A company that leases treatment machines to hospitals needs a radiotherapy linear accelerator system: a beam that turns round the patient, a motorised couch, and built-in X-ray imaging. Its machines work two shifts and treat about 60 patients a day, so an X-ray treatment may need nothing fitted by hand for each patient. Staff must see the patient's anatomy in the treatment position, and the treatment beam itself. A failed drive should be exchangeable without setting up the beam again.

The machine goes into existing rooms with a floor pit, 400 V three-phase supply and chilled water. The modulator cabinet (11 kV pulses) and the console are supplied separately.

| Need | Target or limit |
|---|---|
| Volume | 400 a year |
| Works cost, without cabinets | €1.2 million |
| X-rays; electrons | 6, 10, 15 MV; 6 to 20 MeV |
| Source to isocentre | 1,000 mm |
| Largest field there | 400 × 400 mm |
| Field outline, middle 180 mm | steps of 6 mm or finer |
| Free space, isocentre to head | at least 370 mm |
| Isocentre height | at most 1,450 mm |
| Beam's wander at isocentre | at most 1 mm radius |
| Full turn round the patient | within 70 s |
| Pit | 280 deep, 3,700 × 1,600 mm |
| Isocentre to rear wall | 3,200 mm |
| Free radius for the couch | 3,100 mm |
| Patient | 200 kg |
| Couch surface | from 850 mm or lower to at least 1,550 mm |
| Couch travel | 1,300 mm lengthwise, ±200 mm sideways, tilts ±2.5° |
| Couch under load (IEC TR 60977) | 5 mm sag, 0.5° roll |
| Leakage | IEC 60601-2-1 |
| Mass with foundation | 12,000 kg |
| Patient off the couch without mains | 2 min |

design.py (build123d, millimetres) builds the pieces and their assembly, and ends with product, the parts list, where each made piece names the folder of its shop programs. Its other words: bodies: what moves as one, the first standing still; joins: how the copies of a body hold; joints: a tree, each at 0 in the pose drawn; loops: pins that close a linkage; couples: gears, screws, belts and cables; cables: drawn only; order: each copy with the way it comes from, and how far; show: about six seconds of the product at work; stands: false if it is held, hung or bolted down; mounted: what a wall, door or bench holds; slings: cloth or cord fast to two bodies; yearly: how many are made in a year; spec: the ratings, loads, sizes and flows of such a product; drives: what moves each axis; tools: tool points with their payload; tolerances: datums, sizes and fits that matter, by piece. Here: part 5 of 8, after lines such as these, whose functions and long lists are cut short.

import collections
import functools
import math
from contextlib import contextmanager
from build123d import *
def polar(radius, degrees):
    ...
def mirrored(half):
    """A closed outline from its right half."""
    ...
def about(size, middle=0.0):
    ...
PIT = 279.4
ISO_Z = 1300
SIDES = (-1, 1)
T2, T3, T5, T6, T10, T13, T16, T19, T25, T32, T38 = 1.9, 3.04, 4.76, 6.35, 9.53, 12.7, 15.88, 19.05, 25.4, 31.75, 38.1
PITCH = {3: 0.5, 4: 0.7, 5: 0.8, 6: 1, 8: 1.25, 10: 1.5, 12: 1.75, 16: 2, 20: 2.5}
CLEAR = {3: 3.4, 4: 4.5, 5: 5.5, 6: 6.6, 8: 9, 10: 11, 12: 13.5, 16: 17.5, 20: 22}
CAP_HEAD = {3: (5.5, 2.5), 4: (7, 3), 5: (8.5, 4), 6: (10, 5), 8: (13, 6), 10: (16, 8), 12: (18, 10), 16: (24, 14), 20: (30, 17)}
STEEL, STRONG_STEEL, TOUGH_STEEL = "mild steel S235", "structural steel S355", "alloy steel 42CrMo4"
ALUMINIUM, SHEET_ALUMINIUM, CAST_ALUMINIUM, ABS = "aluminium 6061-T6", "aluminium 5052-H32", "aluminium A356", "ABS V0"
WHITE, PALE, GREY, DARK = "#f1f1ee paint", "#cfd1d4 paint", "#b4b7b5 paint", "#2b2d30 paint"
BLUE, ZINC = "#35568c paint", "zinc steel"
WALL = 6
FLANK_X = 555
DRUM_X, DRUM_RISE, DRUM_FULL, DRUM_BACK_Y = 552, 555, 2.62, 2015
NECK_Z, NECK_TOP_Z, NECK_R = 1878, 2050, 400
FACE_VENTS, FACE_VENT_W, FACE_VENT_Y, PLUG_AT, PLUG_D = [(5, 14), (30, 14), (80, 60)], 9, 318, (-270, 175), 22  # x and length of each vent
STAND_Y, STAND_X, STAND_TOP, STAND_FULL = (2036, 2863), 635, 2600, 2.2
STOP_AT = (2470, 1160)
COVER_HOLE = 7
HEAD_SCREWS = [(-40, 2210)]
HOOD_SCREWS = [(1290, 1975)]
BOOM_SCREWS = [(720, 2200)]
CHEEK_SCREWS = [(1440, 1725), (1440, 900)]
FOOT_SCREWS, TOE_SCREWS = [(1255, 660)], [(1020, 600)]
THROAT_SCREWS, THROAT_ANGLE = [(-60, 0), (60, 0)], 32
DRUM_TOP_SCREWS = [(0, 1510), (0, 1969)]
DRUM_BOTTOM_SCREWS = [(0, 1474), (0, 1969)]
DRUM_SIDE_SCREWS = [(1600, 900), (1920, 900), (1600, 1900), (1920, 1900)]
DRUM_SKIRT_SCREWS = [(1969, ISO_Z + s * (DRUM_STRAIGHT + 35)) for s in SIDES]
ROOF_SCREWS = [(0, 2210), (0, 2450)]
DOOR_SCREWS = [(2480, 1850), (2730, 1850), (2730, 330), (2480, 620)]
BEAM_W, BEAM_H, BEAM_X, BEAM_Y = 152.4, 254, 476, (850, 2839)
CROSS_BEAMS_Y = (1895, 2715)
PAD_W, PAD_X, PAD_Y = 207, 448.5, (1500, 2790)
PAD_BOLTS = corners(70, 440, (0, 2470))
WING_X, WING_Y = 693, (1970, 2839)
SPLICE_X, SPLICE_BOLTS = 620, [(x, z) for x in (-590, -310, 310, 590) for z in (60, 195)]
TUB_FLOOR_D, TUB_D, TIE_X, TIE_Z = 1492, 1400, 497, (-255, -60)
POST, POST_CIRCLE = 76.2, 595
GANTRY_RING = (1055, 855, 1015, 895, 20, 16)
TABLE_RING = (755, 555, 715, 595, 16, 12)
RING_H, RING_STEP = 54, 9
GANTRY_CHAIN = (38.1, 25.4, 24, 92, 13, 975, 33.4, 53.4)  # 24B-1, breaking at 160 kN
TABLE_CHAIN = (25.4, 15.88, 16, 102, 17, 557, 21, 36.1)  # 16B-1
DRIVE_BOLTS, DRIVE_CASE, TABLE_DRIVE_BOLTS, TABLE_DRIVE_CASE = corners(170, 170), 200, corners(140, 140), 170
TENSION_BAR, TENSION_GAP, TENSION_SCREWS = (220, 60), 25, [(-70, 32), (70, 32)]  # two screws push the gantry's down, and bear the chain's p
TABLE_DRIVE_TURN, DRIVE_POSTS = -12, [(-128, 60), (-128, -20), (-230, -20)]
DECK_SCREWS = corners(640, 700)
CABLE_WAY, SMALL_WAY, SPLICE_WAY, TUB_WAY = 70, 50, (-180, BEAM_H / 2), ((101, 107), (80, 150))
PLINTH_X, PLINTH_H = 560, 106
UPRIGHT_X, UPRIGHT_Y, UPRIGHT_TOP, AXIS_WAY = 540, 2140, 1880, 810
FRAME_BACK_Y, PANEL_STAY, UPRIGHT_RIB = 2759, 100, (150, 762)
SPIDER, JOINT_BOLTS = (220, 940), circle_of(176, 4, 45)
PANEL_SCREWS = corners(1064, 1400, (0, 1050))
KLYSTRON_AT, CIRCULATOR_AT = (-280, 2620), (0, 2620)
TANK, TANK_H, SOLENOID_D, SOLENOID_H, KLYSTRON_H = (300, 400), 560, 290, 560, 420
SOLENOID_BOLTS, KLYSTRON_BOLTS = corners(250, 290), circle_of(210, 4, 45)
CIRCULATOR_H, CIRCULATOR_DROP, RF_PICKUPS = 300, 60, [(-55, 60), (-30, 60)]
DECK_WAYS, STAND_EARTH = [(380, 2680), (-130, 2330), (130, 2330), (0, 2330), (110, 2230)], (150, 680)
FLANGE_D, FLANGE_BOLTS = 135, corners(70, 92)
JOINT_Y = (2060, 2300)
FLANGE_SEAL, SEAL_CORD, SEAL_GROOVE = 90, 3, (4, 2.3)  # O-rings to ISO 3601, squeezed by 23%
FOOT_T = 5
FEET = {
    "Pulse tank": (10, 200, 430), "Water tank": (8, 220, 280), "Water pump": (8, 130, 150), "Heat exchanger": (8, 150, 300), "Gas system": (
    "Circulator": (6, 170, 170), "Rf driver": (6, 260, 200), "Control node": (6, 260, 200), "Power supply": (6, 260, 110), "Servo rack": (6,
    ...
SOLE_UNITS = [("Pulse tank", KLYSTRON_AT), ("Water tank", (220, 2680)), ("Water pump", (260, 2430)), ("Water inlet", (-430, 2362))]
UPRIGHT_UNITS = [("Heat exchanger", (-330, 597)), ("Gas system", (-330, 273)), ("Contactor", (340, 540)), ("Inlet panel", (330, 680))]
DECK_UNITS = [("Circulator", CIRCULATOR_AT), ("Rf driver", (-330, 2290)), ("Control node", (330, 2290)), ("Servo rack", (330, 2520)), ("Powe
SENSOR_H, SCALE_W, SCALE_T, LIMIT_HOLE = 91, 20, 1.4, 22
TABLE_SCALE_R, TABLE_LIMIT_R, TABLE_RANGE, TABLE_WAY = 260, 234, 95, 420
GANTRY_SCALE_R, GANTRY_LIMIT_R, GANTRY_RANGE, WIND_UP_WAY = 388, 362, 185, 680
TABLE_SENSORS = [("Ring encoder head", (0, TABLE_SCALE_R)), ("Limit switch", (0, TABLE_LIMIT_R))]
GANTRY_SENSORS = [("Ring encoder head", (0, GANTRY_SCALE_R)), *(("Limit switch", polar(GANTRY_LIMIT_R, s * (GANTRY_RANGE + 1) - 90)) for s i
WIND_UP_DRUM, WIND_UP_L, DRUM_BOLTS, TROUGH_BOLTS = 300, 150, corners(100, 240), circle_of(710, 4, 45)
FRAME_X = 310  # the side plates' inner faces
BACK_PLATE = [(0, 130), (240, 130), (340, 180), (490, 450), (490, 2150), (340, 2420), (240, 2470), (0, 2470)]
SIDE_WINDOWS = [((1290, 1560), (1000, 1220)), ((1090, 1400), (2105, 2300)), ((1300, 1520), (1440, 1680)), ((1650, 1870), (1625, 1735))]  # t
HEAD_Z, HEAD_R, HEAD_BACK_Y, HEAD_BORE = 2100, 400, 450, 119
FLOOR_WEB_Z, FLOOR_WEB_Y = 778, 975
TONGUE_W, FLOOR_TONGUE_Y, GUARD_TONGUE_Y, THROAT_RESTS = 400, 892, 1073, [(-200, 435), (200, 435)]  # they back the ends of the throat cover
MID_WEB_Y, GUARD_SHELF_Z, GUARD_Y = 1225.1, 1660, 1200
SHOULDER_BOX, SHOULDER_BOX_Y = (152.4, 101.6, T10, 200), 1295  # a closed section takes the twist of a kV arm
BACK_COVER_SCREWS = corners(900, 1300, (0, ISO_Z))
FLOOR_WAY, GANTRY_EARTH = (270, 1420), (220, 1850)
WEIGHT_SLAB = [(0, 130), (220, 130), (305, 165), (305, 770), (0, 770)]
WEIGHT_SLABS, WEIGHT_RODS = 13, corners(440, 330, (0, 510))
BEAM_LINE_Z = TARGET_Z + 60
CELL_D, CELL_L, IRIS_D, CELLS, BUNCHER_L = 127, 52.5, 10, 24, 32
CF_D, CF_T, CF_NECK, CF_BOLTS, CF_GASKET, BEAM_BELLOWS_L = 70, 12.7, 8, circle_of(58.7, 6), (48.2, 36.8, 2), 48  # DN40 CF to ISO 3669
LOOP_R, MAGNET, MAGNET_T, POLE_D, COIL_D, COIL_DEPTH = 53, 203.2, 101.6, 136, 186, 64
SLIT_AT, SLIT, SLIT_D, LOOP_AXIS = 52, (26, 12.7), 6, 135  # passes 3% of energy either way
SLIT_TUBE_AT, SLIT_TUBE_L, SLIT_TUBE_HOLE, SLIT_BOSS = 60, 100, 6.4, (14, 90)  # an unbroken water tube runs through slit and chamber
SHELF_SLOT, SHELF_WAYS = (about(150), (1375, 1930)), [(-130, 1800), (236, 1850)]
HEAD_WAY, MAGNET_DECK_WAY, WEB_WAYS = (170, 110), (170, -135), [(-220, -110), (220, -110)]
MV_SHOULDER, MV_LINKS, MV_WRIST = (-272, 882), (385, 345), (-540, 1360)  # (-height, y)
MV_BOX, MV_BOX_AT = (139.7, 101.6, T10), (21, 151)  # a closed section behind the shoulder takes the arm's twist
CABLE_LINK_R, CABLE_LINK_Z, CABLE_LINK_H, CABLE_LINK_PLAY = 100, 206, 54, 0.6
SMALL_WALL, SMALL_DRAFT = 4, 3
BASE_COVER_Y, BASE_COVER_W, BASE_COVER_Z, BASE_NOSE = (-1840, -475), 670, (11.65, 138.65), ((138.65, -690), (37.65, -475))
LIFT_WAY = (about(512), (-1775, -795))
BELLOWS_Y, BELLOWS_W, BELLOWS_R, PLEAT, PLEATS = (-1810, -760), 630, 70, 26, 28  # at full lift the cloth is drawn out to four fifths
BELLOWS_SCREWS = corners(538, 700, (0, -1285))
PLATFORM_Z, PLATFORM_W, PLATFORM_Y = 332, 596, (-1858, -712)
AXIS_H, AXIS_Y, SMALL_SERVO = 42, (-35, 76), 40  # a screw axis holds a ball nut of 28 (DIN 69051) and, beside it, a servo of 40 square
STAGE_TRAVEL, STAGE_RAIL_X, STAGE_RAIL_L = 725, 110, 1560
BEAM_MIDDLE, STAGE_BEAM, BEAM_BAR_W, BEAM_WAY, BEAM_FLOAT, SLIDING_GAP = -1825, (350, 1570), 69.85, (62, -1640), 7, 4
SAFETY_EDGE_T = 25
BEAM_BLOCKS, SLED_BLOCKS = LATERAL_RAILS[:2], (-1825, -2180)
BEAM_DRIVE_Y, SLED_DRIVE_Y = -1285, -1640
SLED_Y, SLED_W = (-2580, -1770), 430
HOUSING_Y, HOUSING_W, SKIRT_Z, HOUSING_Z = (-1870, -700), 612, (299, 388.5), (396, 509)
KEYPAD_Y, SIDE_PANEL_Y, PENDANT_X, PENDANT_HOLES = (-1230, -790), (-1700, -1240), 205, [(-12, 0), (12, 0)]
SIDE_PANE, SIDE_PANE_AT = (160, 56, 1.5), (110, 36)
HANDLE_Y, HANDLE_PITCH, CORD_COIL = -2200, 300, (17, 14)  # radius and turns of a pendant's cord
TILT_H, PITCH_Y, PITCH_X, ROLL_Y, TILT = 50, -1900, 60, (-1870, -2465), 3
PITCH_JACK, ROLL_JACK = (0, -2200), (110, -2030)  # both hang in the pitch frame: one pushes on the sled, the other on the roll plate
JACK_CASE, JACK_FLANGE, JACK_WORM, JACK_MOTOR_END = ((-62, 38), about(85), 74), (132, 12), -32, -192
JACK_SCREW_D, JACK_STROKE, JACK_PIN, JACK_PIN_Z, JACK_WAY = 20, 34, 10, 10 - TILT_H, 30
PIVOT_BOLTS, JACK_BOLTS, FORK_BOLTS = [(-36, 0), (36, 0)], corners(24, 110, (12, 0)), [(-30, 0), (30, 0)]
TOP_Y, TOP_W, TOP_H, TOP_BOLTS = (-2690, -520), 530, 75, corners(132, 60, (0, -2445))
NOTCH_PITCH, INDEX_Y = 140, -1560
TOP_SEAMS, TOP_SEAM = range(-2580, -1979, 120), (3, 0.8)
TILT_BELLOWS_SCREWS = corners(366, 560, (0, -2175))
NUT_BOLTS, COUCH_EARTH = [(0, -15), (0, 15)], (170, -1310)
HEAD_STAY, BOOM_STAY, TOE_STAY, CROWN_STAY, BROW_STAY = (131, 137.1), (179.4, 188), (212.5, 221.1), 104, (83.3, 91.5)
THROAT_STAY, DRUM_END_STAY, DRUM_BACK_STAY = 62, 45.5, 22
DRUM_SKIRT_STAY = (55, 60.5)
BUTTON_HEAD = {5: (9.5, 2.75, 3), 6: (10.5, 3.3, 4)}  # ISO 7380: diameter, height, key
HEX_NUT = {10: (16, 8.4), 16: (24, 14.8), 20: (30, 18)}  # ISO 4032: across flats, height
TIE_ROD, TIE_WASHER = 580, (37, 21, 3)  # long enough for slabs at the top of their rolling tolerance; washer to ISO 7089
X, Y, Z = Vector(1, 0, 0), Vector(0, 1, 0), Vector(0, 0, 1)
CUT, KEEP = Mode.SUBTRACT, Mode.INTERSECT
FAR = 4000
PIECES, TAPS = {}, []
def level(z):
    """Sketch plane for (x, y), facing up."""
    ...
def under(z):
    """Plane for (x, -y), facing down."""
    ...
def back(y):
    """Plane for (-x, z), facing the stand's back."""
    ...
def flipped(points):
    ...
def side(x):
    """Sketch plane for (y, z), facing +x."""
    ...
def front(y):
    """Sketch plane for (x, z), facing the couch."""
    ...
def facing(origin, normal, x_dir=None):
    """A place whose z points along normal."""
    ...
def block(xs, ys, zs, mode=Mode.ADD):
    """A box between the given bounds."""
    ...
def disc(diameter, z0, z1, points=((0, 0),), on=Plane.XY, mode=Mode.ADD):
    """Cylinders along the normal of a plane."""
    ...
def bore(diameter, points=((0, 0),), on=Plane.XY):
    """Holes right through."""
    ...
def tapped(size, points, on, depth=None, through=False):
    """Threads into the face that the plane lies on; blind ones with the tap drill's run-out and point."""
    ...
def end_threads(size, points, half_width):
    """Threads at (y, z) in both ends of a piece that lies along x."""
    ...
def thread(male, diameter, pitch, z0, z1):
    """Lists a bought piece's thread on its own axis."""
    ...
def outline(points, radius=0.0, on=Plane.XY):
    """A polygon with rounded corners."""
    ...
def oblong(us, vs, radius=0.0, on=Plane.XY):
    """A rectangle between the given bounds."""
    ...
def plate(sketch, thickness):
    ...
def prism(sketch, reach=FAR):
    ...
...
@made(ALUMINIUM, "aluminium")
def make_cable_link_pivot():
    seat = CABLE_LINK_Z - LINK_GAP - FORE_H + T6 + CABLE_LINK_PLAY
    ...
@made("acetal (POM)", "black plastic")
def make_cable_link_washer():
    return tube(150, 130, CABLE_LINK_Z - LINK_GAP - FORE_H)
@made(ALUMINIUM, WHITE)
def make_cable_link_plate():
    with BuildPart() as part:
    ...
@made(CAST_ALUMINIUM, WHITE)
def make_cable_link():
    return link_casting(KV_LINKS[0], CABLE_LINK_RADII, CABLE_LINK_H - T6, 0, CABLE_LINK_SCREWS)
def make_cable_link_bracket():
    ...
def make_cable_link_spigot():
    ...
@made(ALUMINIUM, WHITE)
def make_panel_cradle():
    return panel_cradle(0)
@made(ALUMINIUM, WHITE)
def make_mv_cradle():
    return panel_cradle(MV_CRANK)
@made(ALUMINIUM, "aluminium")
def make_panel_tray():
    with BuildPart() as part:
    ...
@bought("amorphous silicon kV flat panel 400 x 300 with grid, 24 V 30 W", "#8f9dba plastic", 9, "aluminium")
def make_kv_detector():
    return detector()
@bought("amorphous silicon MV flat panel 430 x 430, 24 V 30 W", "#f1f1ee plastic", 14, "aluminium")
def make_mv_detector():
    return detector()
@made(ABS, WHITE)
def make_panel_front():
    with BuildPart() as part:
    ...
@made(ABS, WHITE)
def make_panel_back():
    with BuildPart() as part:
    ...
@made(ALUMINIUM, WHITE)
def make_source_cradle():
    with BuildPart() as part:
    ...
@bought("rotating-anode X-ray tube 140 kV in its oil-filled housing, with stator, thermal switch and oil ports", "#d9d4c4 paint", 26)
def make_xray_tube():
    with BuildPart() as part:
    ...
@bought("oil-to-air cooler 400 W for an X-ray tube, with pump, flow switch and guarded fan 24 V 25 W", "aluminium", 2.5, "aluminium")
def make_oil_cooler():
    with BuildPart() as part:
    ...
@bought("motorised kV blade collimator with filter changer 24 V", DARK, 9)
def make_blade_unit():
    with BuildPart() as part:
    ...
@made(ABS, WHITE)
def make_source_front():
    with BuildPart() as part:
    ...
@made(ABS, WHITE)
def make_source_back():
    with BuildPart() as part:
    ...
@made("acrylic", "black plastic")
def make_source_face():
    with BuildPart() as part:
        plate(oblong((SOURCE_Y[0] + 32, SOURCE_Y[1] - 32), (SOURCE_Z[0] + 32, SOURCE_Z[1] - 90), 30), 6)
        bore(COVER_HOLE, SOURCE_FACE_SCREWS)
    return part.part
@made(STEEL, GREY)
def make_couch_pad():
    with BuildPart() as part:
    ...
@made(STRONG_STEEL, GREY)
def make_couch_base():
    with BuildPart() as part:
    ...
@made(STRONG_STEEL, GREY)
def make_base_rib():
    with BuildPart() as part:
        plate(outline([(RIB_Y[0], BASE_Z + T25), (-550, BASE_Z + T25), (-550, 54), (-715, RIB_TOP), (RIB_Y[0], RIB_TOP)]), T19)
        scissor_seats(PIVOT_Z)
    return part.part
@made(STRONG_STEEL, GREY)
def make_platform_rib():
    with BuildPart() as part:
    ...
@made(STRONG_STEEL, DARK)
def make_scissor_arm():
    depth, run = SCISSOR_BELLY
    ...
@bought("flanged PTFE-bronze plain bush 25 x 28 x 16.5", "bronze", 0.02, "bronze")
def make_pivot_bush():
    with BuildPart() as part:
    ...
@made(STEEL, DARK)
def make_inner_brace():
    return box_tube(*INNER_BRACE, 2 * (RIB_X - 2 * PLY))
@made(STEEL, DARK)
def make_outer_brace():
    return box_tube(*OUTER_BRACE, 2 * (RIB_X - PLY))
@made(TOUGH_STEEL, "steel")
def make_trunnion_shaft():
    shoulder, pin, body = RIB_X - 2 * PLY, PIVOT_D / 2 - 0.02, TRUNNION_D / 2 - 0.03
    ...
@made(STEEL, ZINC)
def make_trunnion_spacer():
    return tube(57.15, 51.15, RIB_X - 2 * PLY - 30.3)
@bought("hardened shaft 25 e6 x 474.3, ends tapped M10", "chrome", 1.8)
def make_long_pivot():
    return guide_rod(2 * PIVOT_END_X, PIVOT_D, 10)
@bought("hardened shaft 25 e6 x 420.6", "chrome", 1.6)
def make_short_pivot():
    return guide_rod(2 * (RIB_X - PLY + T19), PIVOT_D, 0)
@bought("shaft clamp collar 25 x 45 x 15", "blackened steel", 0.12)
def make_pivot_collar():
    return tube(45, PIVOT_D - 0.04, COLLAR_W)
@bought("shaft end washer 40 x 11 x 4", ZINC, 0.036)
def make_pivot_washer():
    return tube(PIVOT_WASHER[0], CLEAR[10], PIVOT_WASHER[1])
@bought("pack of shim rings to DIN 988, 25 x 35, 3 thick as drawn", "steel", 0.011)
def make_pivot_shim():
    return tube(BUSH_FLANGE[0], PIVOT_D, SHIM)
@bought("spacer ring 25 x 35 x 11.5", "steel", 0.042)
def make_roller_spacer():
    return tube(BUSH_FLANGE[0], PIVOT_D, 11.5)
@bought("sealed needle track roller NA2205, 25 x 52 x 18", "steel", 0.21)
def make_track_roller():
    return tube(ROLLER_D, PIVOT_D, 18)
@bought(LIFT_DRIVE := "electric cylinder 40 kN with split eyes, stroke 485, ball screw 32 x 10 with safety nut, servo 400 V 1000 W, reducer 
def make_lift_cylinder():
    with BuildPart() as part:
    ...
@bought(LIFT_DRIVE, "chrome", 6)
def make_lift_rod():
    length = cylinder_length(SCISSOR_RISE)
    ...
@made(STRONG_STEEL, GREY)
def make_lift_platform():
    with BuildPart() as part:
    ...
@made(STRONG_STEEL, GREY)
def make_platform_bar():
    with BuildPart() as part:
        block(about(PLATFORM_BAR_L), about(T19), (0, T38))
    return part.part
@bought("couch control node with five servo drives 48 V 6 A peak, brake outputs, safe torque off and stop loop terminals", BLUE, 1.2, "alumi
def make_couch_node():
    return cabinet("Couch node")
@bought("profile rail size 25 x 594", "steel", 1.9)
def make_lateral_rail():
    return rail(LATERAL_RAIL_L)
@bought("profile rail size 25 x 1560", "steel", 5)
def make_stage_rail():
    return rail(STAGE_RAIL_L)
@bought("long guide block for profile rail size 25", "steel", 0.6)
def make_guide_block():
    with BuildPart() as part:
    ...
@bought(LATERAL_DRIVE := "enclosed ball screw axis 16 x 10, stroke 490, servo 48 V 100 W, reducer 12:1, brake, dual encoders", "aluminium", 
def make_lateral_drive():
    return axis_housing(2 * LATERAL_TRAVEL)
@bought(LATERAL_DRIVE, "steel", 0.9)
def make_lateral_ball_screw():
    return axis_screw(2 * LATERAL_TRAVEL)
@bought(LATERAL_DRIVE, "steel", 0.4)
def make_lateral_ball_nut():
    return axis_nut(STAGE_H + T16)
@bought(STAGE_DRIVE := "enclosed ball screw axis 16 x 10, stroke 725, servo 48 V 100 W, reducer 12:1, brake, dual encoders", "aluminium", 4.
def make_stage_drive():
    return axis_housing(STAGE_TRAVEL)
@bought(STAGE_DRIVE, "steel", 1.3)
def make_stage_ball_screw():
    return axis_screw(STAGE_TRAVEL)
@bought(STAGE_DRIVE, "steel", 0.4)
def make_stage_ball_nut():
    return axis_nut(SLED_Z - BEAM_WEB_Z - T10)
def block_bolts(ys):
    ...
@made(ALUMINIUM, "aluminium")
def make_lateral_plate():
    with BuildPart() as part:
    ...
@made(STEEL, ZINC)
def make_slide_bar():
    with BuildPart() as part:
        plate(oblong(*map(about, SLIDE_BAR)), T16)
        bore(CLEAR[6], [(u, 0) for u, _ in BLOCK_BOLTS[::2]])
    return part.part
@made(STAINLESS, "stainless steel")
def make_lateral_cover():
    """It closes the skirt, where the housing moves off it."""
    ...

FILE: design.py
@made(STRONG_STEEL, PALE)
def make_stage_beam():
    """The beam's web; it is thinner than the bars, to leave room for a screw axis on each face."""
    with BuildPart() as part:
        plate(oblong(about(2 * BEAM_BAR_X - BEAM_BAR_W), about(STAGE_BEAM[1])), T10)
        bore(5, shifted(axis_screws(STAGE_TRAVEL), (0, SLED_DRIVE_Y - BEAM_MIDDLE), True))
        nut = shifted(NUT_BOLTS, (0, BEAM_DRIVE_Y - STAGE_TRAVEL / 2 - BEAM_MIDDLE), True)
        bore(CLEAR[5], nut)
        disc(11, T10 - 5.5, T10, nut, mode=CUT)
        bore(32, shifted([BEAM_WAY], (0, -BEAM_MIDDLE)))
        bore(PLUG_D, shifted(TOP_BOLTS, (0, -BEAM_MIDDLE)))  # for the driver
    return part.part


@made(STRONG_STEEL, PALE)
def make_stage_beam_bar():
    """It carries a rail on each face; turned over, it serves the other side."""
    with BuildPart() as part:
        block(about(BEAM_BAR_W), about(STAGE_BEAM[1]), about(T32))
        bore(6, [(STAGE_RAIL_X - BEAM_BAR_X, u) for u, _ in rail_screws(STAGE_RAIL_L)])
        tapped(6, [(0, 0)], back(STAGE_BEAM[1] / 2))
    return part.part


@bought("pressure-sensitive safety edge 24 V, two channels, 350 x 61 x 25 on its carrier, cut to outline", DARK, 0.4, "plastic")
def make_safety_edge():
    with BuildPart() as part:
        plate(oblong(about(STAGE_BEAM[0]), (BEAM_UNDER, STAGE_BEAM_Z + T32), 8), SAFETY_EDGE_T)
        fillet(part.faces().sort_by(Axis.Z)[-1].edges(), 6)
        window(oblong((AXIS_Y[0] - SLIDING_GAP, AXIS_Y[1] + SLIDING_GAP), (0, BEAM_WEB_Z), 2))
        bore(CLEAR[6], SAFETY_EDGE_SCREWS)
        disc(11, 6, FAR, SAFETY_EDGE_SCREWS, mode=CUT)
    return part.part


@made(STRONG_STEEL, PALE)
def make_stage_beam_side():
    with BuildPart() as part:
        plate(oblong(about(STAGE_BEAM[1]), (BEAM_UNDER, HOUSING_Z[1]), 8), T19)
    return part.part


def pivot_bolts(pivots, quarter):
    return [p for at in pivots for p in shifted(PIVOT_BOLTS, at, quarter)]


@made(STRONG_STEEL, PALE)
def make_sled():
    """Drawn with its underside up."""
    with BuildPart() as part:
        plate(oblong(about(SLED_W), SLED_Y, 50), T13)
        bore(CLEAR[6], block_bolts(SLED_BLOCKS))
        bore(CLEAR[5], shifted(NUT_BOLTS, (0, SLED_DRIVE_Y - STAGE_TRAVEL / 2), True))
        fork = shifted(FORK_BOLTS, PITCH_JACK, True)
        bore(CLEAR[8], fork)
        disc(15, T13 - 7, T13, fork, mode=CUT)
        bore(JACK_WAY, [(-ROLL_JACK[0], ROLL_JACK[1])])
        bore(10, pivot_bolts(PITCH_PIVOTS, False))
        bore(6, TILT_BELLOWS_SCREWS)
        window(oblong(about(240), (-2500, -2290), 40))
    return part.part


def jack_room(play):
    """The outline of a jack's case and motor."""
    (left, right), (rear, ahead) = ((low - play, high + play) for low, high in JACK_CASE[:2])
    inner, end = JACK_WORM + SMALL_SERVO / 2 + play, JACK_MOTOR_END - play
    return [(left, end), (inner, end), (inner, rear), (right, rear), (right, ahead), (left, ahead)]


@made(STRONG_STEEL, ZINC)
def make_pitch_frame():
    with BuildPart() as part:
        plate(oblong(about(330), (SLED_Y[0] + 60, SLED_Y[1] - 45), 30), T25)
        bore(CLEAR[10], pivot_bolts(PITCH_PIVOTS, True))
        bore(10, pivot_bolts(ROLL_PIVOTS, True))
        bore(PLUG_D, TOP_BOLTS)
        for s, at in ((1, PITCH_JACK), (-1, ROLL_JACK)):
            window(outline(shifted([(s * x, y) for x, y in jack_room(2)], at), 3))
            bore(CLEAR[8], shifted([(s * x, y) for x, y in JACK_BOLTS], at))
    return part.part


@made(STRONG_STEEL, PALE)
def make_roll_plate():
    with BuildPart() as part:
        plate(oblong(about(SLED_W), SLED_Y, 50), T16)
        bore(CLEAR[10], pivot_bolts(ROLL_PIVOTS, False) + TOP_BOLTS)
        bore(CLEAR[8], shifted(FORK_BOLTS, ROLL_JACK))
        disc(17.5, T16 - 10.5, T16, pivot_bolts(ROLL_PIVOTS, False) + shifted(FORK_BOLTS, ROLL_JACK), mode=CUT)
        bore(JACK_WAY, [PITCH_JACK])
        end_threads(6, [(y, T16 / 2) for y in about(HANDLE_PITCH, HANDLE_Y)], SLED_W / 2)
        bore(CLEAR[6], TILT_BELLOWS_SCREWS)
    return part.part


@bought(TILT_PIVOT := "clevis pivot with 16 mm pin and needle bearing", "blackened steel", 0.7)
def make_pivot_clevis():
    with BuildPart() as part:
        block(about(48), about(96), (0, 8))
        for s in SIDES:
            block(about(32), (s * 12, s * 24), (8, 39))
        disc(16, -24, 24, [(0, TILT_H / 2)], front(0))
        bore(CLEAR[10], shifted(PIVOT_BOLTS, (0, 0), True))
    return part.part


@bought(TILT_PIVOT, "blackened steel", 0.5)
def make_pivot_eye():
    with BuildPart() as part:
        block(about(96), about(23.9), (TILT_H - 16, TILT_H))
        block(about(32), about(23.9), (11, TILT_H))
        bore(16.06, [(0, TILT_H / 2)], front(0))
        tapped(10, PIVOT_BOLTS, level(TILT_H), 16, through=True)
    return part.part


@bought(TILT_JACK := "worm screw jack 10 kN, travelling screw Tr20 x 4 with safety nut, servo 48 V 100 W, gearing 100:1, brake, dual encoders", DARK, 3.1)
def make_tilt_jack():
    """The back of its flange lies on z = 0, and its screw reaches down."""
    (xs, ys, height), (length, thick) = JACK_CASE, JACK_FLANGE
    with BuildPart() as part:
        block(xs, about(length), (-thick, 0))
        block(xs, ys, (-thick, height - thick))
        block(about(SMALL_SERVO, JACK_WORM), (JACK_MOTOR_END, 0), about(SMALL_SERVO, height / 2 - thick))
        bore(JACK_SCREW_D + 0.06)
        tapped(8, JACK_BOLTS, level(0), thick, through=True)
    return part.part


@bought(TILT_JACK, "steel", 0.33)
def make_jack_spindle():
    with BuildPart() as part:
        disc(JACK_SCREW_D, JACK_PIN_Z, 70)
        block(about(26), about(28), about(14, JACK_PIN_Z))
        disc(JACK_PIN, -25, 25, [(0, JACK_PIN_Z)], front(0))
    return part.part


@bought(TILT_JACK, "blackened steel", 0.3)
def make_jack_fork():
    with BuildPart() as part:
        block(about(76), about(50), (-TILT_H, 19 - TILT_H))
        block(about(36), about(28.2), about(FAR), CUT)
        window(oblong(about(16), about(JACK_PIN + 0.06, JACK_PIN_Z), 5, front(0)))
        tapped(8, FORK_BOLTS, under(-TILT_H), 19, through=True)
    return part.part

@bought("carbon-fibre couch top on a foam core 2170 x 530, indexed every 140", "#15161a paint", 16, "carbon fibre")
def make_couch_top():
    with BuildPart() as part:
        section = [(170, 0), (170, 8), (235, 32), (TOP_W / 2, TOP_H - 12), (TOP_W / 2, TOP_H)]
        extrude(outline(mirrored(section), 3, front(TOP_Y[1])), TOP_Y[1] - TOP_Y[0], dir=-Y)
        window(outline([(TOP_Y[1] - 760, 0), (TOP_Y[1] - 420, 25), (TOP_Y[1], 25), (TOP_Y[1], 0)], on=side(0)))
        add(prism(oblong(about(TOP_W + 2), TOP_Y, 40)), mode=KEEP)
        disc(20, TOP_H - 14, TOP_H, [(s * TOP_W / 2, INDEX_Y + k * NOTCH_PITCH) for s in SIDES for k in range(-6, 7)], mode=CUT)
        for y in TOP_SEAMS:
            block(about(FAR), about(TOP_SEAM[0], y), (TOP_H - TOP_SEAM[1], FAR), CUT)
        tapped(10, flipped(TOP_BOLTS), under(0))
    return part.part


@bought("two-pin index bar, pins 229 apart, with cam clamp", DARK, 0.25, "aluminium")
def make_index_bar():
    with BuildPart() as part:
        plate(oblong(about(TOP_W + 28), about(25), 8), 6)
        disc(19.9, -12, 0, [(s * TOP_W / 2, 0) for s in SIDES])
        disc(12.5, 6, 19, [(s * 114.5, 0) for s in SIDES])
    return part.part


@bought(LIFT_COVER := "pleated lift bellows of coated fabric, 200 to 1200 long, with end frames and threaded inserts", "#e4e5e3 fabric", 4, "fabric")
def make_lift_bellows():
    return bellows(*LIFT_BELLOWS)


@bought(LIFT_COVER, "#e4e5e3 plastic", 1, "plastic")
def make_lift_bellows_frame():
    return bellows_frame(*LIFT_BELLOWS)


@bought(TILT_COVER := "pleated tilt bellows of coated fabric, with end frames and threaded inserts", "#e4e5e3 fabric", 0.9, "fabric")
def make_tilt_bellows():
    return bellows(*TILT_BELLOWS)


@bought(TILT_COVER, "#e4e5e3 plastic", 0.6, "plastic")
def make_tilt_bellows_frame():
    return bellows_frame(*TILT_BELLOWS)


def base_cover_body(inset, over):
    return upright_tray(BASE_COVER_W, BASE_COVER_Y, *BASE_COVER_Z, 80, 14, inset, over, BASE_NOSE)


@made(ABS, PALE)
def make_couch_base_cover():
    with BuildPart() as part:
        hollow(base_cover_body)
        window(oblong(*LIFT_WAY, 25))
        bore(COVER_HOLE, BELLOWS_SCREWS)
    return part.part


def skirt_body(inset, over):
    """It flares over the bellows."""
    return upright_tray(BELLOWS_W + 20, HOUSING_Y, SKIRT_Z[0], SKIRT_Z[1], 84, 14, inset, over)


@made(ABS, WHITE)
def make_couch_skirt():
    with BuildPart() as part:
        hollow(skirt_body)
        window(oblong(about(PLATFORM_W + 4), (HOUSING_Y[0] + 60, HOUSING_Y[1] - 60), 30))
        bore(COVER_HOLE, SKIRT_SCREWS)
    return part.part


@made(STEEL, ZINC)
def make_skirt_spacer():
    return tube(T16, T16 - 8, SKIRT_Z[1] - SMALL_WALL - PLATFORM_Z - T13)


def housing_body(inset, over):
    return upright_tray(HOUSING_W, HOUSING_Y, *HOUSING_Z, 80, 22, inset, over)


@made(ABS, WHITE)
def make_couch_housing():
    with BuildPart() as part:
        hollow(housing_body)
        block(HOUSING_NOTCH_X, about(2 * FAR), (HOUSING_NOTCH_Z, FAR), CUT)
        bore(COVER_HOLE, [(y, LATERAL_Z + T13 / 2) for y in KEYPAD_SCREWS + SIDE_PANEL_SCREWS] + [(sum(KEYPAD_Y) / 2, LEAD_Z)], side(0))
        disc(COVER_HOLE, -20, 20, [(x, LATERAL_Z + T13 / 2) for x in PENDANT_SCREWS] + [(s * PENDANT_X, LEAD_Z) for s in SIDES], front(HOUSING_Y[0]), CUT)
    return part.part


@made(SHEET_ALUMINIUM, PALE)
def make_couch_side_panel():
    with BuildPart() as part:
        plate(oblong(about(SIDE_PANEL_Y[1] - SIDE_PANEL_Y[0]), (-7, 72), 10), T3)
        bore(COVER_HOLE, [(y - sum(SIDE_PANEL_Y) / 2, 0) for y in SIDE_PANEL_SCREWS])
    return part.part


@made("acrylic", "black plastic")
def make_side_pane():
    """The dark pane beside each keypad."""
    with BuildPart() as part:
        plate(oblong(*map(about, SIDE_PANE[:2]), 5), SIDE_PANE[2])
    return part.part


@bought("bow handle, 300 between its screws", "aluminium", 0.2, "aluminium")
def make_couch_handle():
    half = HANDLE_PITCH / 2
    with BuildPart() as part:
        extrude(oblong(about(HANDLE_PITCH + 24), (-30, 50), 24, front(7)), 14, dir=-Y)
        window(oblong(about(HANDLE_PITCH - 24), (-30, 36), 12, front(0)))
        split(bisect_by=level(0))
        bore(CLEAR[6], [(-half, 0), (half, 0)])
        disc(11, 10, FAR, [(-half, 0), (half, 0)], mode=CUT)
    return part.part


@bought(KEYPAD := "couch side keypad 24 V with emergency stop button, and hold-to-run keys for brake release and emergency lowering", "#8d9094 plastic", 0.5, "plastic")
def make_side_keypad():
    with BuildPart() as part:
        length = KEYPAD_Y[1] - KEYPAD_Y[0]
        plate(oblong(about(length), (-7, 72), 10), 6)
        for u in (*steps(-170, -50, 4), *steps(50, 170, 4)):
            block(about(22, u), (22, 44), (6, 8))
        bore(CLEAR[6], [(y - sum(KEYPAD_Y) / 2, 0) for y in KEYPAD_SCREWS])
    return part.part


@bought(KEYPAD, "#c0281e plastic", 0.03, "plastic")
def make_couch_stop_button():
    with BuildPart() as part:
        disc(18, 6, 12, [(0, 35)])
        disc(36, 12, 20, [(0, 35)])
    return part.part


@bought("hand pendant 24 V with hold-to-run bars, in its holster", "#e4e5e3 plastic", 0.7, "plastic")
def make_pendant():
    with BuildPart() as part:
        block(about(44), (-90, 12), (0, 5))
        extrude(outline(mirrored([(24, -250), (28, -130), (42, -100), (42, -14)]), 12, level(5)), 34, dir=Z)
        fillet(part.faces().sort_by(Axis.Z)[-1].edges(), 8)
        block(about(52), (-70, -30), (38, 39), CUT)
        disc(11, 39, 41, [(u, v) for u in (-9, 9) for v in (-95, -115, -135)])
        bore(CLEAR[6], PENDANT_HOLES)
    return part.part


# Stays and standard parts
@made(STEEL, GREY)
def make_panel_stay():
    return stay(PANEL_STAY, T25)


@made(STEEL, GREY)
def make_door_stay():
    return stay(STAND_X - WALL - UPRIGHT_X)


@made(STEEL, GREY)
def make_roof_stay():
    return stay(STAND_TOP - WALL - STAND_DECK_Z, 22.225)


@made(STEEL, GREY)
def make_flank_stay():
    return stay(FLANK_X - FRAME_OUT, 31.75)


@made(STEEL, GREY)
def make_drum_side_stay():
    return stay(DRUM_X - WALL - FRAME_OUT, T25)


@made(STEEL, GREY)
def make_drum_end_stay():
    return stay(DRUM_END_STAY)


@made(STEEL, GREY)
def make_drum_back_stay():
    return stay(DRUM_BACK_STAY)


@made(STEEL, GREY)
def make_head_stay():
    return stay(HEAD_STAY[0])


@made(STRONG_STEEL, GREY)
def make_boom_stay():
    return stay(BOOM_STAY[0])


@made(STRONG_STEEL, GREY)
def make_toe_stay():
    return stay(TOE_STAY[0])


@made(STEEL, GREY)
def make_crown_stay():
    return stay(CROWN_STAY)


@made(STEEL, GREY)
def make_brow_stay():
    return stay(BROW_STAY[0])


@made(STEEL, GREY)
def make_drum_skirt_stay():
    return stay(DRUM_SKIRT_STAY[0])


@made(STEEL, GREY)
def make_throat_stay():
    return stay(THROAT_STAY)


@made(STEEL, GREY)
def make_neck_stay():
    return stay(HEAD_UNDER - NECK_Z - WALL)


def cable_bush(hole, length):
    with BuildPart() as part:
        disc(hole - 0.2, -length, 0)
        disc(hole + 8, 0, 2)
        bore(hole - 4)
    return part.part


@bought("rubber cable grommet 70 x 20", "black rubber", 0.012, "rubber EPDM")
def make_grommet():
    return cable_bush(CABLE_WAY, 20)


@bought("rubber cable grommet 70 x 38", "black rubber", 0.02, "rubber EPDM")
def make_long_grommet():
    return cable_bush(CABLE_WAY, 38)


@bought("rubber cable grommet 50 x 13", "black rubber", 0.006, "rubber EPDM")
def make_small_grommet():
    return cable_bush(SMALL_WAY, 13)


@bought("earthing stud M6 with ring lug, toothed washer and nut", "brass", 0.02, "brass")
def make_earth_stud():
    with BuildPart() as part:
        disc(6, -8, 18)
        with BuildSketch():
            RegularPolygon(6.5, 6, major_radius=False, rotation=30)
        extrude(amount=15)
    thread(True, 6, PITCH[6], 0, -8)
    return part.part


def hex_socket(key, top, depth):
    with BuildSketch(level(top)) as socket:
        RegularPolygon(key / 2, 6, major_radius=False)
    extrude(socket.sketch, -depth, mode=CUT)


@functools.cache
def make_screw(size, length):
    with BuildPart() as part:
        disc(size, -length, 0)
        disc(CAP_HEAD[size][0], 0, size)
        hex_socket(CAP_HEAD[size][1], size, size / 2)
    return part.part


def make_thread_lock_screw(size, length):
    """For the ends of shafts that turn."""
    return make_screw(size, length)


@functools.cache
def make_button_screw(size, length):
    across, height, key = BUTTON_HEAD[size]
    with BuildPart() as part:
        turned([(0, -length), (size / 2, -length), (size / 2, 0), (across / 2, 0), (across / 2, 0.5), (0.4 * across, 0.7 * height), (0.62 * key, height), (0, height)])
        hex_socket(key, height, 0.6 * height)
    return part.part


@functools.cache
def make_nut(size):
    with BuildPart() as part:
        with BuildSketch():
            RegularPolygon(HEX_NUT[size][0] / 2, 6, major_radius=False)
        extrude(amount=HEX_NUT[size][1])
        bore(size)
    return part.part


@functools.cache
def make_tie_rod(size, length):
    with BuildPart() as part:
        disc(size, -length, 0)
    return part.part


def make_washer(size):
    return tube(*TIE_WASHER)


@functools.cache
def make_dowel(size, length):
    with BuildPart() as part:
        disc(size, 0, length)
        chamfer(part.edges().filter_by(GeomType.CIRCLE), size / 10)
    return part.part


# Putting it together: each step lists its copies with their place, body, joins and way in
PLACES, BODIES = collections.defaultdict(list), collections.defaultdict(list)
JOINS, JOINTS, LOOPS, COUPLES, DRIVES, ORDER, SLINGS = [], [], [], [], [], [], []
NOW = {"body": "base", "frame": Pos(0, 0, PIT), "steps": ORDER}
STANDARDS = {make_screw: "ISO4762", make_thread_lock_screw: "ISO4762", make_button_screw: "ISO7380", make_nut: "ISO4032", make_tie_rod: "ROD", make_washer: "ISO7089", make_dowel: "ISO2338"}
HERE, FLIP, QUARTER = Location(), Rot(0, 180, 0), Rot(0, 0, 90)


@contextmanager
def using(**changes):
    before = dict(NOW)
    NOW.update(changes)
    yield
    NOW.update(before)


def within(frame):
    return using(frame=NOW["frame"] * spot(frame))


def spot(on, at=(0, 0), turn=0.0, lift=0.0):
    """A place on a plane."""
    return (on.location if isinstance(on, Plane) else on) * Pos(*at, lift) * Rot(0, 0, turn)


def spots(on, points, turn=0.0, lift=0.0):
    return [spot(on, at, turn, lift) for at in points]


def flank(s, x, points, lift=0.0):
    """Places at (y, z) on the right (1) or left (-1) side, facing outward."""
    return [at if s > 0 else at * FLIP for at in spots(side(s * (x + lift)), points)]


def pair(x, thickness, at=(0, 0)):
    """Places for a left and a right plate whose inner faces lie x off the middle."""
    return [spot(side(-x - thickness), at), spot(side(x), at)]


def several(things):
    return things if isinstance(things, list) else [things]


def normal(at):
    return Plane(spot(at)).z_dir


def world(point, is_way=False):
    moved = (NOW["frame"] * Pos(Vector(point))).position - NOW["frame"].position * is_way
    return [round(c, 5) + 0.0 for c in moved]

def place(make, places, *sizes, body=None):
    name = piece_name(make)
    if sizes:
        size = "M" * (make is not make_dowel) + "x".join(map(str, sizes))
        name += " " + size
        PIECES[name] = {"bought": f"{STANDARDS[make]} {size}", "finish": WHITE if make is make_button_screw else ZINC}
    copies = []
    for at in several(places):
        PLACES[name].append(NOW["frame"] * spot(at))
        copies.append(f"{name}-{len(PLACES[name])}")
    BODIES[body or NOW["body"]] += copies
    return copies


def put(copies, way):
    """One step of the order; way is the move, or the moves, from the copies' place outward."""
    if isinstance(way, list):
        NOW["steps"].append({"put": copies, "path": [world(move, True) for move in way]})
    else:
        NOW["steps"].append({"put": copies, "from": world(way.normalized(), True), "travel": round(way.length, 1)})
    return copies


def join(copies, others, kind="weld"):
    JOINS.extend([a, b, kind] for a in copies for b in others)


def fit(make, places, way=100, to=(), by="weld"):
    """Copies that come one by one, along their own z if way is a distance, and are joined to others."""
    copies = []
    for at in several(places):
        copies += put(place(make, at), normal(at) * way if isinstance(way, (int, float)) else way)
    join(copies, to, by)
    return copies


def stays(make, places, to):
    """Bars that are welded on end to a plate."""
    join(to, put(place(make, [spot(at, lift=-0.02) for at in several(places)]), normal(several(places)[0]) * 120))


def screw(size, length, places, make=make_screw, way=None):
    """Screws that go in side by side, or one by one if way is a function of their place."""
    if callable(way):
        return [put(place(make, at, size, length), way(at)) for at in places]
    return put(place(make, places, size, length), way or normal(several(places)[0]) * (length + 2))


def seals(make, faces):
    fit(make, [spot(at, lift=-SEAL_GROOVE[1] / 2) for at in several(faces)], 10)


def dowels(sizes, places, into):
    """Pins that are driven home into holes reamed through the aligned pieces."""
    join(put(place(make_dowel, places, *sizes), normal(places[0]) * (sizes[1] + 5)), into, "press")


def bushes(make, places, plate):
    fit(make, places, 45, plate, "glue")


def mount(units, on, behind=False, way=100, screws_way=None):
    """Bought units, screwed on by their feet."""
    for name, at in units:
        seat, size = spot(on, at) * (FLIP if behind else HERE), FEET[name][0]
        fit(globals()["make_" + name.lower().replace(" ", "_")], seat, way)
        foot_screws(name, seat, screws_way)


def foot_screws(name, seat, way=None):
    size = FEET[name][0]
    screw(size, {4: 10, 5: 12, 6: 12, 8: 22, 10: 20}[size], spots(seat, foot_holes(name), lift=FOOT_T), way=way)


@contextmanager
def aside(name, way):
    """What is put in here is built as a group first."""
    group = {"group": name, "steps": []}
    with using(steps=group["steps"]):
        yield
    ORDER.append(group)
    put(["@" + name], way)


def joint(name, kind, at, limits=None, **words):
    """A joint along the z of a place, from the present body to a new one of the same name."""
    axis = {"at": world(spot(at).position), "axis": world(normal(at), True)}
    JOINTS.append({"name": name, "type": kind, "on": NOW["body"], "moves": name, **axis, **({"range": list(limits)} if limits else {}), **words})
    return name


def loop(first, second, at, **words):
    LOOPS.append({"between": [first, second], "at": world(spot(at).position), "axis": world(normal(at), True), **words})


def drive(name, copies, rated, peak, speed, brake=True):
    DRIVES.append({"joint": name, "by": copies, "rated": rated, "peak": peak, "speed": speed, "brake": brake})


def chain_drive(name, makes, seat, bolts, end_screw, shoulder, hub_first=True):
    """A gearmotor behind its plate, and its pinion in front; bolts: size, length, pattern and grip."""
    motor, shaft, pinion, end_washer, washer = makes
    size, length, pattern, grip = bolts
    hub, end, thick = (make().bounding_box().size.Z for make in (pinion, end_washer, washer))
    body = joint(f"{name} pinion", "hinge", seat)
    unit = put(place(motor, seat) + place(shaft, seat, body=body), normal(seat) * -200)
    fit(washer, spots(seat, pattern, lift=grip), 20)
    screw(size, length, spots(seat, pattern, lift=grip + thick))
    with using(body=body):
        wheel = fit(pinion, spot(seat, lift=shoulder + hub * hub_first) * Rot(180 * hub_first, 0, 0), normal(seat) * (hub + 10))
        fit(end_washer, spot(seat, lift=shoulder + hub), 20)
        screw(end_screw, {6: 10, 12: 20}[end_screw], spot(seat, lift=shoulder + hub + end), make_thread_lock_screw)
    return unit, wheel


def lay_chain(name, make, at, wheels):
    chain = place(make, at)
    NOW["steps"].append({"put": chain, "in_place": "wound"})
    COUPLES.append({"follows": f"{name} pinion", "drive": name, "between": wheels, "belt": chain[0]})


def waveguide_run(make, start, end, way, ends=2, screws_way=None):
    """A bent guide between two sealed ports; its flanges slide on it, and are set to the ports before they are fixed."""
    seals(make_flange_seal, [start, end][:ends])
    with aside(piece_name(make).lower(), way):
        guide = fit(make, start)
        fit(make_waveguide_flange, [start, end], -30, guide, "solder")  # silver-brazed with a torch
    for at in (start, end)[:ends]:
        screw(6, 16, spots(at, FLANGE_BOLTS, lift=T6), way=screws_way)


def beside_guide(at):
    """A flange screw's way in, by a window of the side plate and past the waveguide."""
    out, clear = math.copysign(1, at.position.X) * X, at.position + normal(at) * 200
    window_y, window_z = (sum(span) / 2 for span in SIDE_WINDOWS[2])
    return [normal(at) * 200, 150 * out, Vector(0, window_y - clear.Y, window_z - clear.Z), 600 * out]


def to_ring_bolt(at):
    """A ring bolt's way in: between the side plates, by the same window."""
    if abs(at.position.X) > FRAME_X:
        return -230 * Y
    (near, _), heights = SIDE_WINDOWS[2]
    return [(near + 40 - at.position.Y) * Y, (sum(heights) / 2 - at.position.Z) * Z, math.copysign(700, at.position.X) * X]


def build_base():
    beams = fit(make_base_beam, spots(front(BEAM_Y[1]), [(s * BEAM_X, BEAM_Z) for s in SIDES]), 300 * Z)
    fit(make_cross_beam, spots(side(BEAM_W / 2 - BEAM_X), [(y, BEAM_Z) for y in CROSS_BEAMS_Y]), 300 * Z, beams)
    for s, beam in zip(SIDES, beams):
        fit(make_anchor_wing, spot(level(-PIT), (s * (WING_X + BEAM_X + BEAM_W / 2) / 2, 0)), 100 * s * X, [beam])
        fit(make_stand_pad, spot(level(-T25), (s * PAD_X, 0)), 100, [beam])
    splice = fit(make_beam_splice, spot(front(BEAM_Y[0]), (0, -PIT)), 100, beams)
    drive_seat = spot(level(TABLE_DRIVE_Z), (0, TABLE_CHAIN[5]), TABLE_DRIVE_TURN)
    with aside("tub", -100 * Y):
        floor = fit(make_tub_floor, level(-PIT))
        floor += fit(make_tub_floor, spot(level(-PIT), turn=180), 100, floor)
        wall = fit(make_tub_back_wall, level(FLOOR_Z), 100, floor)
        fit(make_tub_front_wall, spot(level(FLOOR_Z), turn=180), 300, floor + wall)
        ties = fit(make_tub_tie, [level(z) for z in TIE_Z], 300 * Y, wall)
        fit(make_tub_splice, spot(front(BEAM_Y[0] - T19), (0, -PIT)), -100, ties)
        posts = [fit(make_ring_post, spot(level(FLOOR_Z), polar(POST_CIRCLE / 2, a), a), 300, [floor[90 < a < 270]])[0] for a in range(0, 360, 60)]
        fit(make_ring_seat, level(POST_TOP), 200, posts)
        fit(make_drive_post, spots(drive_seat, DRIVE_POSTS, lift=FLOOR_Z - TABLE_DRIVE_Z), 300, floor[1:])
    screw(16, 35, spots(back(BEAM_Y[0]), shifted(SPLICE_BOLTS, (0, -PIT))))
    bushes(make_long_grommet, spot(front(BEAM_Y[0]), (SPLICE_WAY[0], BEAM_Z)) * FLIP, splice)
    with aside("turntable drive", 300 * Z):
        fit(make_drive_shelf, drive_seat)
        makes = (make_turntable_gearmotor, make_turntable_drive_shaft, make_turntable_pinion, make_pinion_washer, make_drive_washer)
        unit, pinion = chain_drive("turntable", makes, drive_seat, (12, 35, TABLE_DRIVE_BOLTS, T13), 12, TABLE_SPROCKET_Z - TABLE_DRIVE_Z, False)
    screw(12, 35, spots(drive_seat, DRIVE_POSTS, lift=T13))
    mount(TABLE_SENSORS, level(POST_TOP + T25))
    joint("turntable", "hinge", level(TABLE_RING_TOP - RING_H / 2), about(2 * TABLE_RANGE))
    drive("turntable", unit, 1000, 2000, 3)
    put(place(make_turntable_inner_ring, under(TABLE_RING_TOP)) + place(make_turntable_outer_ring, under(TABLE_RING_TOP), body="turntable"), 200 * Z)
    screw(16, 80, spots(level(TABLE_RING_Z + RING_H), ring_bolts(TABLE_RING, True)))
    with using(body="turntable"):
        wheel = fit(make_turntable_sprocket, under(SPACER_Z), -100)
    lay_chain("turntable", make_turntable_chain, level(TABLE_SPROCKET_Z), pinion + wheel)
    with using(body="turntable"):
        fit(make_sprocket_spacer, level(SPACER_Z))
        with aside("turntable carrier", 100 * Z):
            carrier = fit(make_turntable_carrier, level(CARRIER_Z))
            fit(make_carrier_doubler, level(CARRIER_Z - T38), -20, carrier)
            fit(make_turntable_scale, level(CARRIER_Z - SCALE_T), -20, carrier, "glue")
        screw(16, 60, spots(level(DECK_Z - 24), ring_bolts(TABLE_RING, False)))
        fit(make_turntable_deck, [level(DECK_Z), spot(level(DECK_Z + T16)) * FLIP], 50 * Z)
        screw(6, 25, spots(level(DECK_Z + T16), DECK_SCREWS), make_button_screw)


def build_stand():
    on_axis = lambda y: spot(front(y), (0, ISO_Z))
    across, tension_bar = spot(on_axis(UPRIGHT_BACK_Y), turn=-90), spot(level(TENSION_BAR_Z), (0, UPRIGHT_BACK_Y))
    with aside("stand frame", 100 * Z):
        sole = fit(make_sole_plate, level(0))
        upright = fit(make_upright, front(UPRIGHT_BACK_Y), 100 * Z, sole)
        frames = fit(make_stand_side_frame, pair(UPRIGHT_X - T16, T16), 700 * Y, sole + upright)
        fit(make_upright_rib, level(UPRIGHT_RIB[1]), 700 * Y, upright + frames)
        fit(make_tension_bar, tension_bar, 700 * Y, upright)
        fit(make_joint_spider, spot(across, lift=-T13), -700, upright)
        deck = fit(make_stand_deck, level(UPRIGHT_TOP), 100, upright + frames)
        fit(make_plinth_side, pair(PLINTH_X - T3, T3, (sum(STAND_Y) / 2, 0)), 120 * Z, sole)
        fit(make_plinth_end, [front(STAND_Y[0] + T3), front(STAND_Y[1])], 120 * Z, sole)
        stays(make_roof_stay, spots(level(STAND_DECK_Z), ROOF_SCREWS), deck)
        stays(make_panel_stay, spots(front(UPRIGHT_Y), PANEL_SCREWS), upright)
        for s, frame in zip(SIDES, frames):
            stays(make_panel_stay, spots(back(FRAME_BACK_Y), [p for p in PANEL_SCREWS if s * p[0] < 0]), [frame])
            stays(make_door_stay, flank(s, UPRIGHT_X, DOOR_SCREWS), [frame])
    screw(20, 40, spots(level(T19), [(s * PAD_X + x, y) for s in SIDES for x, y in PAD_BOLTS]), way=[140 * Z, 700 * Y])

    joint("gantry", "hinge", spot(back(GANTRY_RING_Y - RING_H / 2), (0, ISO_Z)), about(2 * GANTRY_RANGE))
    put(place(make_gantry_outer_ring, on_axis(GANTRY_RING_Y)) + place(make_gantry_inner_ring, on_axis(GANTRY_RING_Y), body="gantry"), -150 * Y)
    screw(20, 70, spots(back(UPRIGHT_BACK_Y), shifted(ring_bolts(GANTRY_RING, False), (0, ISO_Z))))
    makes = (make_gantry_gearmotor, make_gantry_drive_shaft, make_drive_pinion, make_pinion_washer, make_drive_washer)
    unit, pinion = chain_drive("gantry", makes, spot(on_axis(UPRIGHT_BACK_Y), (0, -GANTRY_CHAIN[5])), (12, 65, DRIVE_BOLTS, T38), 12, GANTRY_SHOULDER)
    put(place(make_nut, spots(tension_bar, TENSION_SCREWS, lift=T38), 16), 700 * Y)
    screw(16, 140, spots(tension_bar, TENSION_SCREWS, lift=140 - TENSION_GAP))
    drive("gantry", unit, 7000, 14000, 6)
    mount(GANTRY_SENSORS, across)
    mount(UPRIGHT_UNITS, front(UPRIGHT_BACK_Y), True, 700)
    with using(body="gantry"), aside("gantry sprocket", -100 * Y):
        wheel = fit(make_gantry_sprocket, on_axis(HUB_Y) * FLIP)
        fit(make_gantry_scale, on_axis(SPROCKET_Y + SCALE_T), -20, wheel, "glue")
    lay_chain("gantry", make_gantry_chain, spot(on_axis(HUB_Y + GANTRY_CHAIN[2]), turn=180), pinion + wheel)
    put(place(make_wind_up_drum, across) + place(make_wind_up_trough, across, body="gantry"), -200 * Y)
    screw(6, 20, spots(spot(across, lift=-T13) * FLIP, DRUM_BOLTS))
    with using(body="gantry"):
        screw(6, 16, spots(on_axis(HUB_Y - FOOT_T), TROUGH_BOLTS))

    spider = spot(back(UPRIGHT_BACK_Y + T13), (0, ISO_Z))
    put(place(make_rotary_joint_housing, spider) + place(make_rotary_joint_rotor, spider, body="gantry"), 850 * Y)
    screw(8, 22, spots(spider, JOINT_BOLTS, lift=12))
    over_plinth = [110 * Z, 600 * Y]
    mount(SOLE_UNITS[3:], level(T19), False, over_plinth, over_plinth)
    fit(make_earth_stud, spot(front(UPRIGHT_BACK_Y), STAND_EARTH) * FLIP, 700)
    tank = spot(level(T19), KLYSTRON_AT)
    with aside("klystron", over_plinth):
        fit(make_pulse_tank, tank)
        for make, lift, bolts in ((make_klystron_solenoid, TANK_H, SOLENOID_BOLTS), (make_klystron, TANK_H + SOLENOID_H, KLYSTRON_BOLTS)):
            fit(make, spot(tank, lift=lift), 700)
            screw(10, 30, spots(tank, bolts, lift=lift + 15))
    foot_screws("Pulse tank", tank, [110 * Z, 300 * X, 600 * Y])
    for unit, rise in zip(SOLE_UNITS[2:0:-1], (410, 570)):
        mount([unit], level(T19), False, over_plinth, [rise * Z, 600 * Y])
    bushes(make_grommet, spots(level(STAND_DECK_Z), DECK_WAYS), deck)
    mount(DECK_UNITS, level(STAND_DECK_Z))
    waveguide_run(make_klystron_waveguide, spot(level(KLYSTRON_TOP), KLYSTRON_AT), spot(level(STAND_DECK_Z + CIRCULATOR_H), CIRCULATOR_AT), 700 * Z)
    waveguide_run(make_stand_waveguide, facing((*CIRCULATOR_AT, STAND_DECK_Z - CIRCULATOR_DROP), -Z, -Y), facing((0, JOINT_Y[1], ISO_Z), Y, Z), [5 * (Y - Z), 600 * Y])
    for make, on in ((make_stand_front, front(UPRIGHT_Y - PANEL_STAY)), (make_stand_back, back(FRAME_BACK_Y + PANEL_STAY))):
        fit(make, on)
        screw(6, 12, spots(on, PANEL_SCREWS, lift=T3), make_button_screw)
    fit(make_stand_roof, HERE, 300)
    screw(6, 16, spots(level(STAND_TOP), ROOF_SCREWS), make_button_screw)
    for s, make in zip(SIDES, (make_stand_door_left, make_stand_door_right)):
        with aside(piece_name(make).lower(), 150 * s * X):
            fit(make, HERE)
            fit(make_stop_button, flank(s, STAND_X, [STOP_AT]))
            fit(make_stop_button_nut, flank(s, STAND_X - WALL - 8, [STOP_AT]), -100)
        screw(6, 16, flank(s, STAND_X, DOOR_SCREWS), make_button_screw)


def build_gantry_frame():
    back_plate = fit(make_back_plate, back(BACK_PLATE_Y))
    sides = fit(make_side_plate, pair(FRAME_X, T19), -100 * Y, back_plate)
    booms = [fit(make_boom_plate, at, -100 * Y, [plate])[0] for at, plate in zip(pair(FRAME_X, T19), sides)]
    floor = fit(make_floor_web, level(FLOOR_WEB_Z), -1200 * Y, sides + back_plate)
    fit(make_guard_shelf, level(GUARD_SHELF_Z), -400 * Y, sides)
    for face, plates in ((spot(front(MID_WEB_Y), (0, ISO_Z)), sides), (spot(THROAT_SEAT, lift=-THROAT_STAY), booms)):
        stays(make_throat_stay, spots(face, THROAT_SCREWS), fit(make_throat_web, spot(face, lift=-T13), 200, plates))
    shelf = fit(make_shield_shelf, level(HEAD_Z - T25), 400, booms + sides + back_plate)
    head = fit(make_head_plate, level(HEAD_UNDER), -100, booms + shelf)
    stays(make_neck_stay, spots(under(HEAD_UNDER), NECK_SCREWS), head)
    stays(make_drum_back_stay, spots(under(HEAD_UNDER), flipped(THROAT_RESTS)), head)
    rib = fit(make_mv_bracket_rib, spot(level(115 - T16 - MV_SHOULDER[0]), (0, MV_SHOULDER[1])), -250 * Y, sides[1:])
    bracket = fit(make_mv_bracket, spot(MV_FRAME, MV_SHOULDER, lift=REACH - T19), -250 * Y, rib)
    fit(make_mv_bracket_box, spots(MV_FRAME, shifted([MV_BOX_AT], MV_SHOULDER), lift=REACH), -200 * Z, bracket + sides[1:])
    for s, plate, boom in zip(SIDES, sides, booms):
        seat = spot(level(ISO_Z + REACH - T19)) if s > 0 else spot(level(ISO_Z + REACH)) * FLIP
        bracket = fit(make_shoulder_bracket, seat, 200 * s * X, [plate])
        box = fit(make_shoulder_box, flank(s, FRAME_OUT, [(SHOULDER_BOX_Y, ISO_Z + REACH + SHOULDER_BOX[1] / 2)]), 450, [plate] + bracket)
        fit(make_shoulder_gusset, pair(FRAME_OUT + SHOULDER_BOX[3], T10, (SHOULDER_BOX_Y, ISO_Z + REACH))[s > 0], 250 * s * X, box + bracket)
        for make, points, base in (
            (make_flank_stay, HOOD_SCREWS + CHEEK_SCREWS + FOOT_SCREWS, plate), (make_toe_stay, TOE_SCREWS, plate), (make_drum_side_stay, DRUM_SIDE_SCREWS, plate),
            (make_head_stay, HEAD_SCREWS, boom), (make_boom_stay, BOOM_SCREWS, boom),
        ):
            stays(make, flank(s, FRAME_OUT, points), [base])
    bracket = fit(make_cable_link_bracket, spot(level(ISO_Z + CABLE_LINK_Z - 1)) * FLIP, -200 * X, sides[:1])
    fit(make_cable_link_spigot, spot(level(ISO_Z + CABLE_LINK_Z - 1), SOURCE_SHOULDER), 50, bracket)
    stays(make_drum_end_stay, spot(level(BACK_PLATE[-1][1]), DRUM_TOP_SCREWS[1]), back_plate)
    stays(make_drum_end_stay, spot(level(BACK_PLATE[0][1]), DRUM_BOTTOM_SCREWS[1]) * FLIP, back_plate)
    for s in SIDES:
        stays(make_drum_skirt_stay, flank(s, BACK_PLATE[3][0], DRUM_SKIRT_SCREWS), back_plate)
    rear = spots(back(BACK_PLATE_Y + T38), BACK_COVER_SCREWS)
    stays(make_drum_back_stay, rear, back_plate)
    fit(make_drum_back, back(BACK_PLATE_Y + T38 + DRUM_BACK_STAY))
    screw(6, 12, [spot(at, lift=DRUM_BACK_STAY + T3) for at in rear], make_button_screw)
    bushes(make_long_grommet, spot(level(HEAD_Z), HEAD_WAY), head)
    bushes(make_small_grommet, spots(level(HEAD_Z), SHELF_WAYS), shelf)
    bushes(make_small_grommet, spot(level(FLOOR_WEB_Z + T13), FLOOR_WAY), floor)
    fit(make_earth_stud, spot(level(FLOOR_WEB_Z + T13), GANTRY_EARTH))
    *slabs, last = (front(BACK_PLATE_Y - k * T38) for k in range(WEIGHT_SLABS))
    fit(make_counterweight_slab, slabs, -700 * Z)
    with aside("front slab", -700 * Z):
        stays(make_drum_end_stay, spot(level(WEIGHT_SLAB[0][1]), DRUM_BOTTOM_SCREWS[0]) * FLIP, fit(make_counterweight_slab, last))
    screw(20, TIE_ROD, spots(front(BACK_PLATE_Y + 36 - TIE_ROD), WEIGHT_RODS), make_tie_rod)
    for make, lift in ((make_washer, 0), (make_nut, TIE_WASHER[2])):  # rods and nuts are set with thread lock
        put(place(make, spots(front(BACK_PLATE_Y - WEIGHT_SLABS * T38), WEIGHT_RODS, lift=lift), 20), -70 * Y)


def stack_cells(cells, stack):
    """Half of the accelerating guide, as much as the brazing furnace takes: each cell with the disc that closes it."""
    for make, at in cells:
        cell = fit(make, at, 20, stack[-1:], "braze")
        lid, length = (make_anode_disc, BUNCHER_L) if make is make_buncher_cell else (make_iris_disc, CELL_L)
        last = fit(lid, spot(at, turn=90, lift=length - IRIS_SEAT), 20, cell, "braze")
        stack = stack + cell
    return stack, last


def vacuum_joint(stub, build):
    """The gasket on a half nipple that stands on this place, and the unit that is screwed to it."""
    face = spot(stub, lift=CF_NECK + CF_T)
    fit(make_port_seal, spot(face, lift=-CF_GASKET[2] / 2), 20)
    build(face)
    screw(6, 25, spots(face, CF_BOLTS, lift=CF_T))


def build_bend_chamber(flange):
    with aside("bend chamber", -50 * Y):
        chamber = fit(make_bend_chamber, spot(side(-T10 / 2), LOOP_AT))
        left, right = pair(T10 / 2, T2, LOOP_AT)
        lid = fit(make_chamber_lid, left, -20, chamber)
        across = spot(side(0), LOOP_AT, LOOP_AXIS)
        slit = fit(make_energy_slit, across * spot(front(SLIT[1] / 2), (SLIT_AT, 0)), 20 * X, lid, "solder")  # silver-brazed with a torch
        fit(make_slit_tube, across * spot(front(SLIT_TUBE_L / 2), (SLIT_TUBE_AT, 0)), SLIT_TUBE_L, slit + chamber, "solder")
        fit(make_chamber_lid, right, 20, chamber)
        fit(make_exit_window, under(LOOP_AT[1] - MAGNET / 2), 20, chamber)
        drift = fit(make_drift_tube, spot(back(CHAMBER_NECK_Y), (0, BEAM_LINE_Z)), 20, chamber)
        fit(make_beam_bellows, flange, -20, drift)
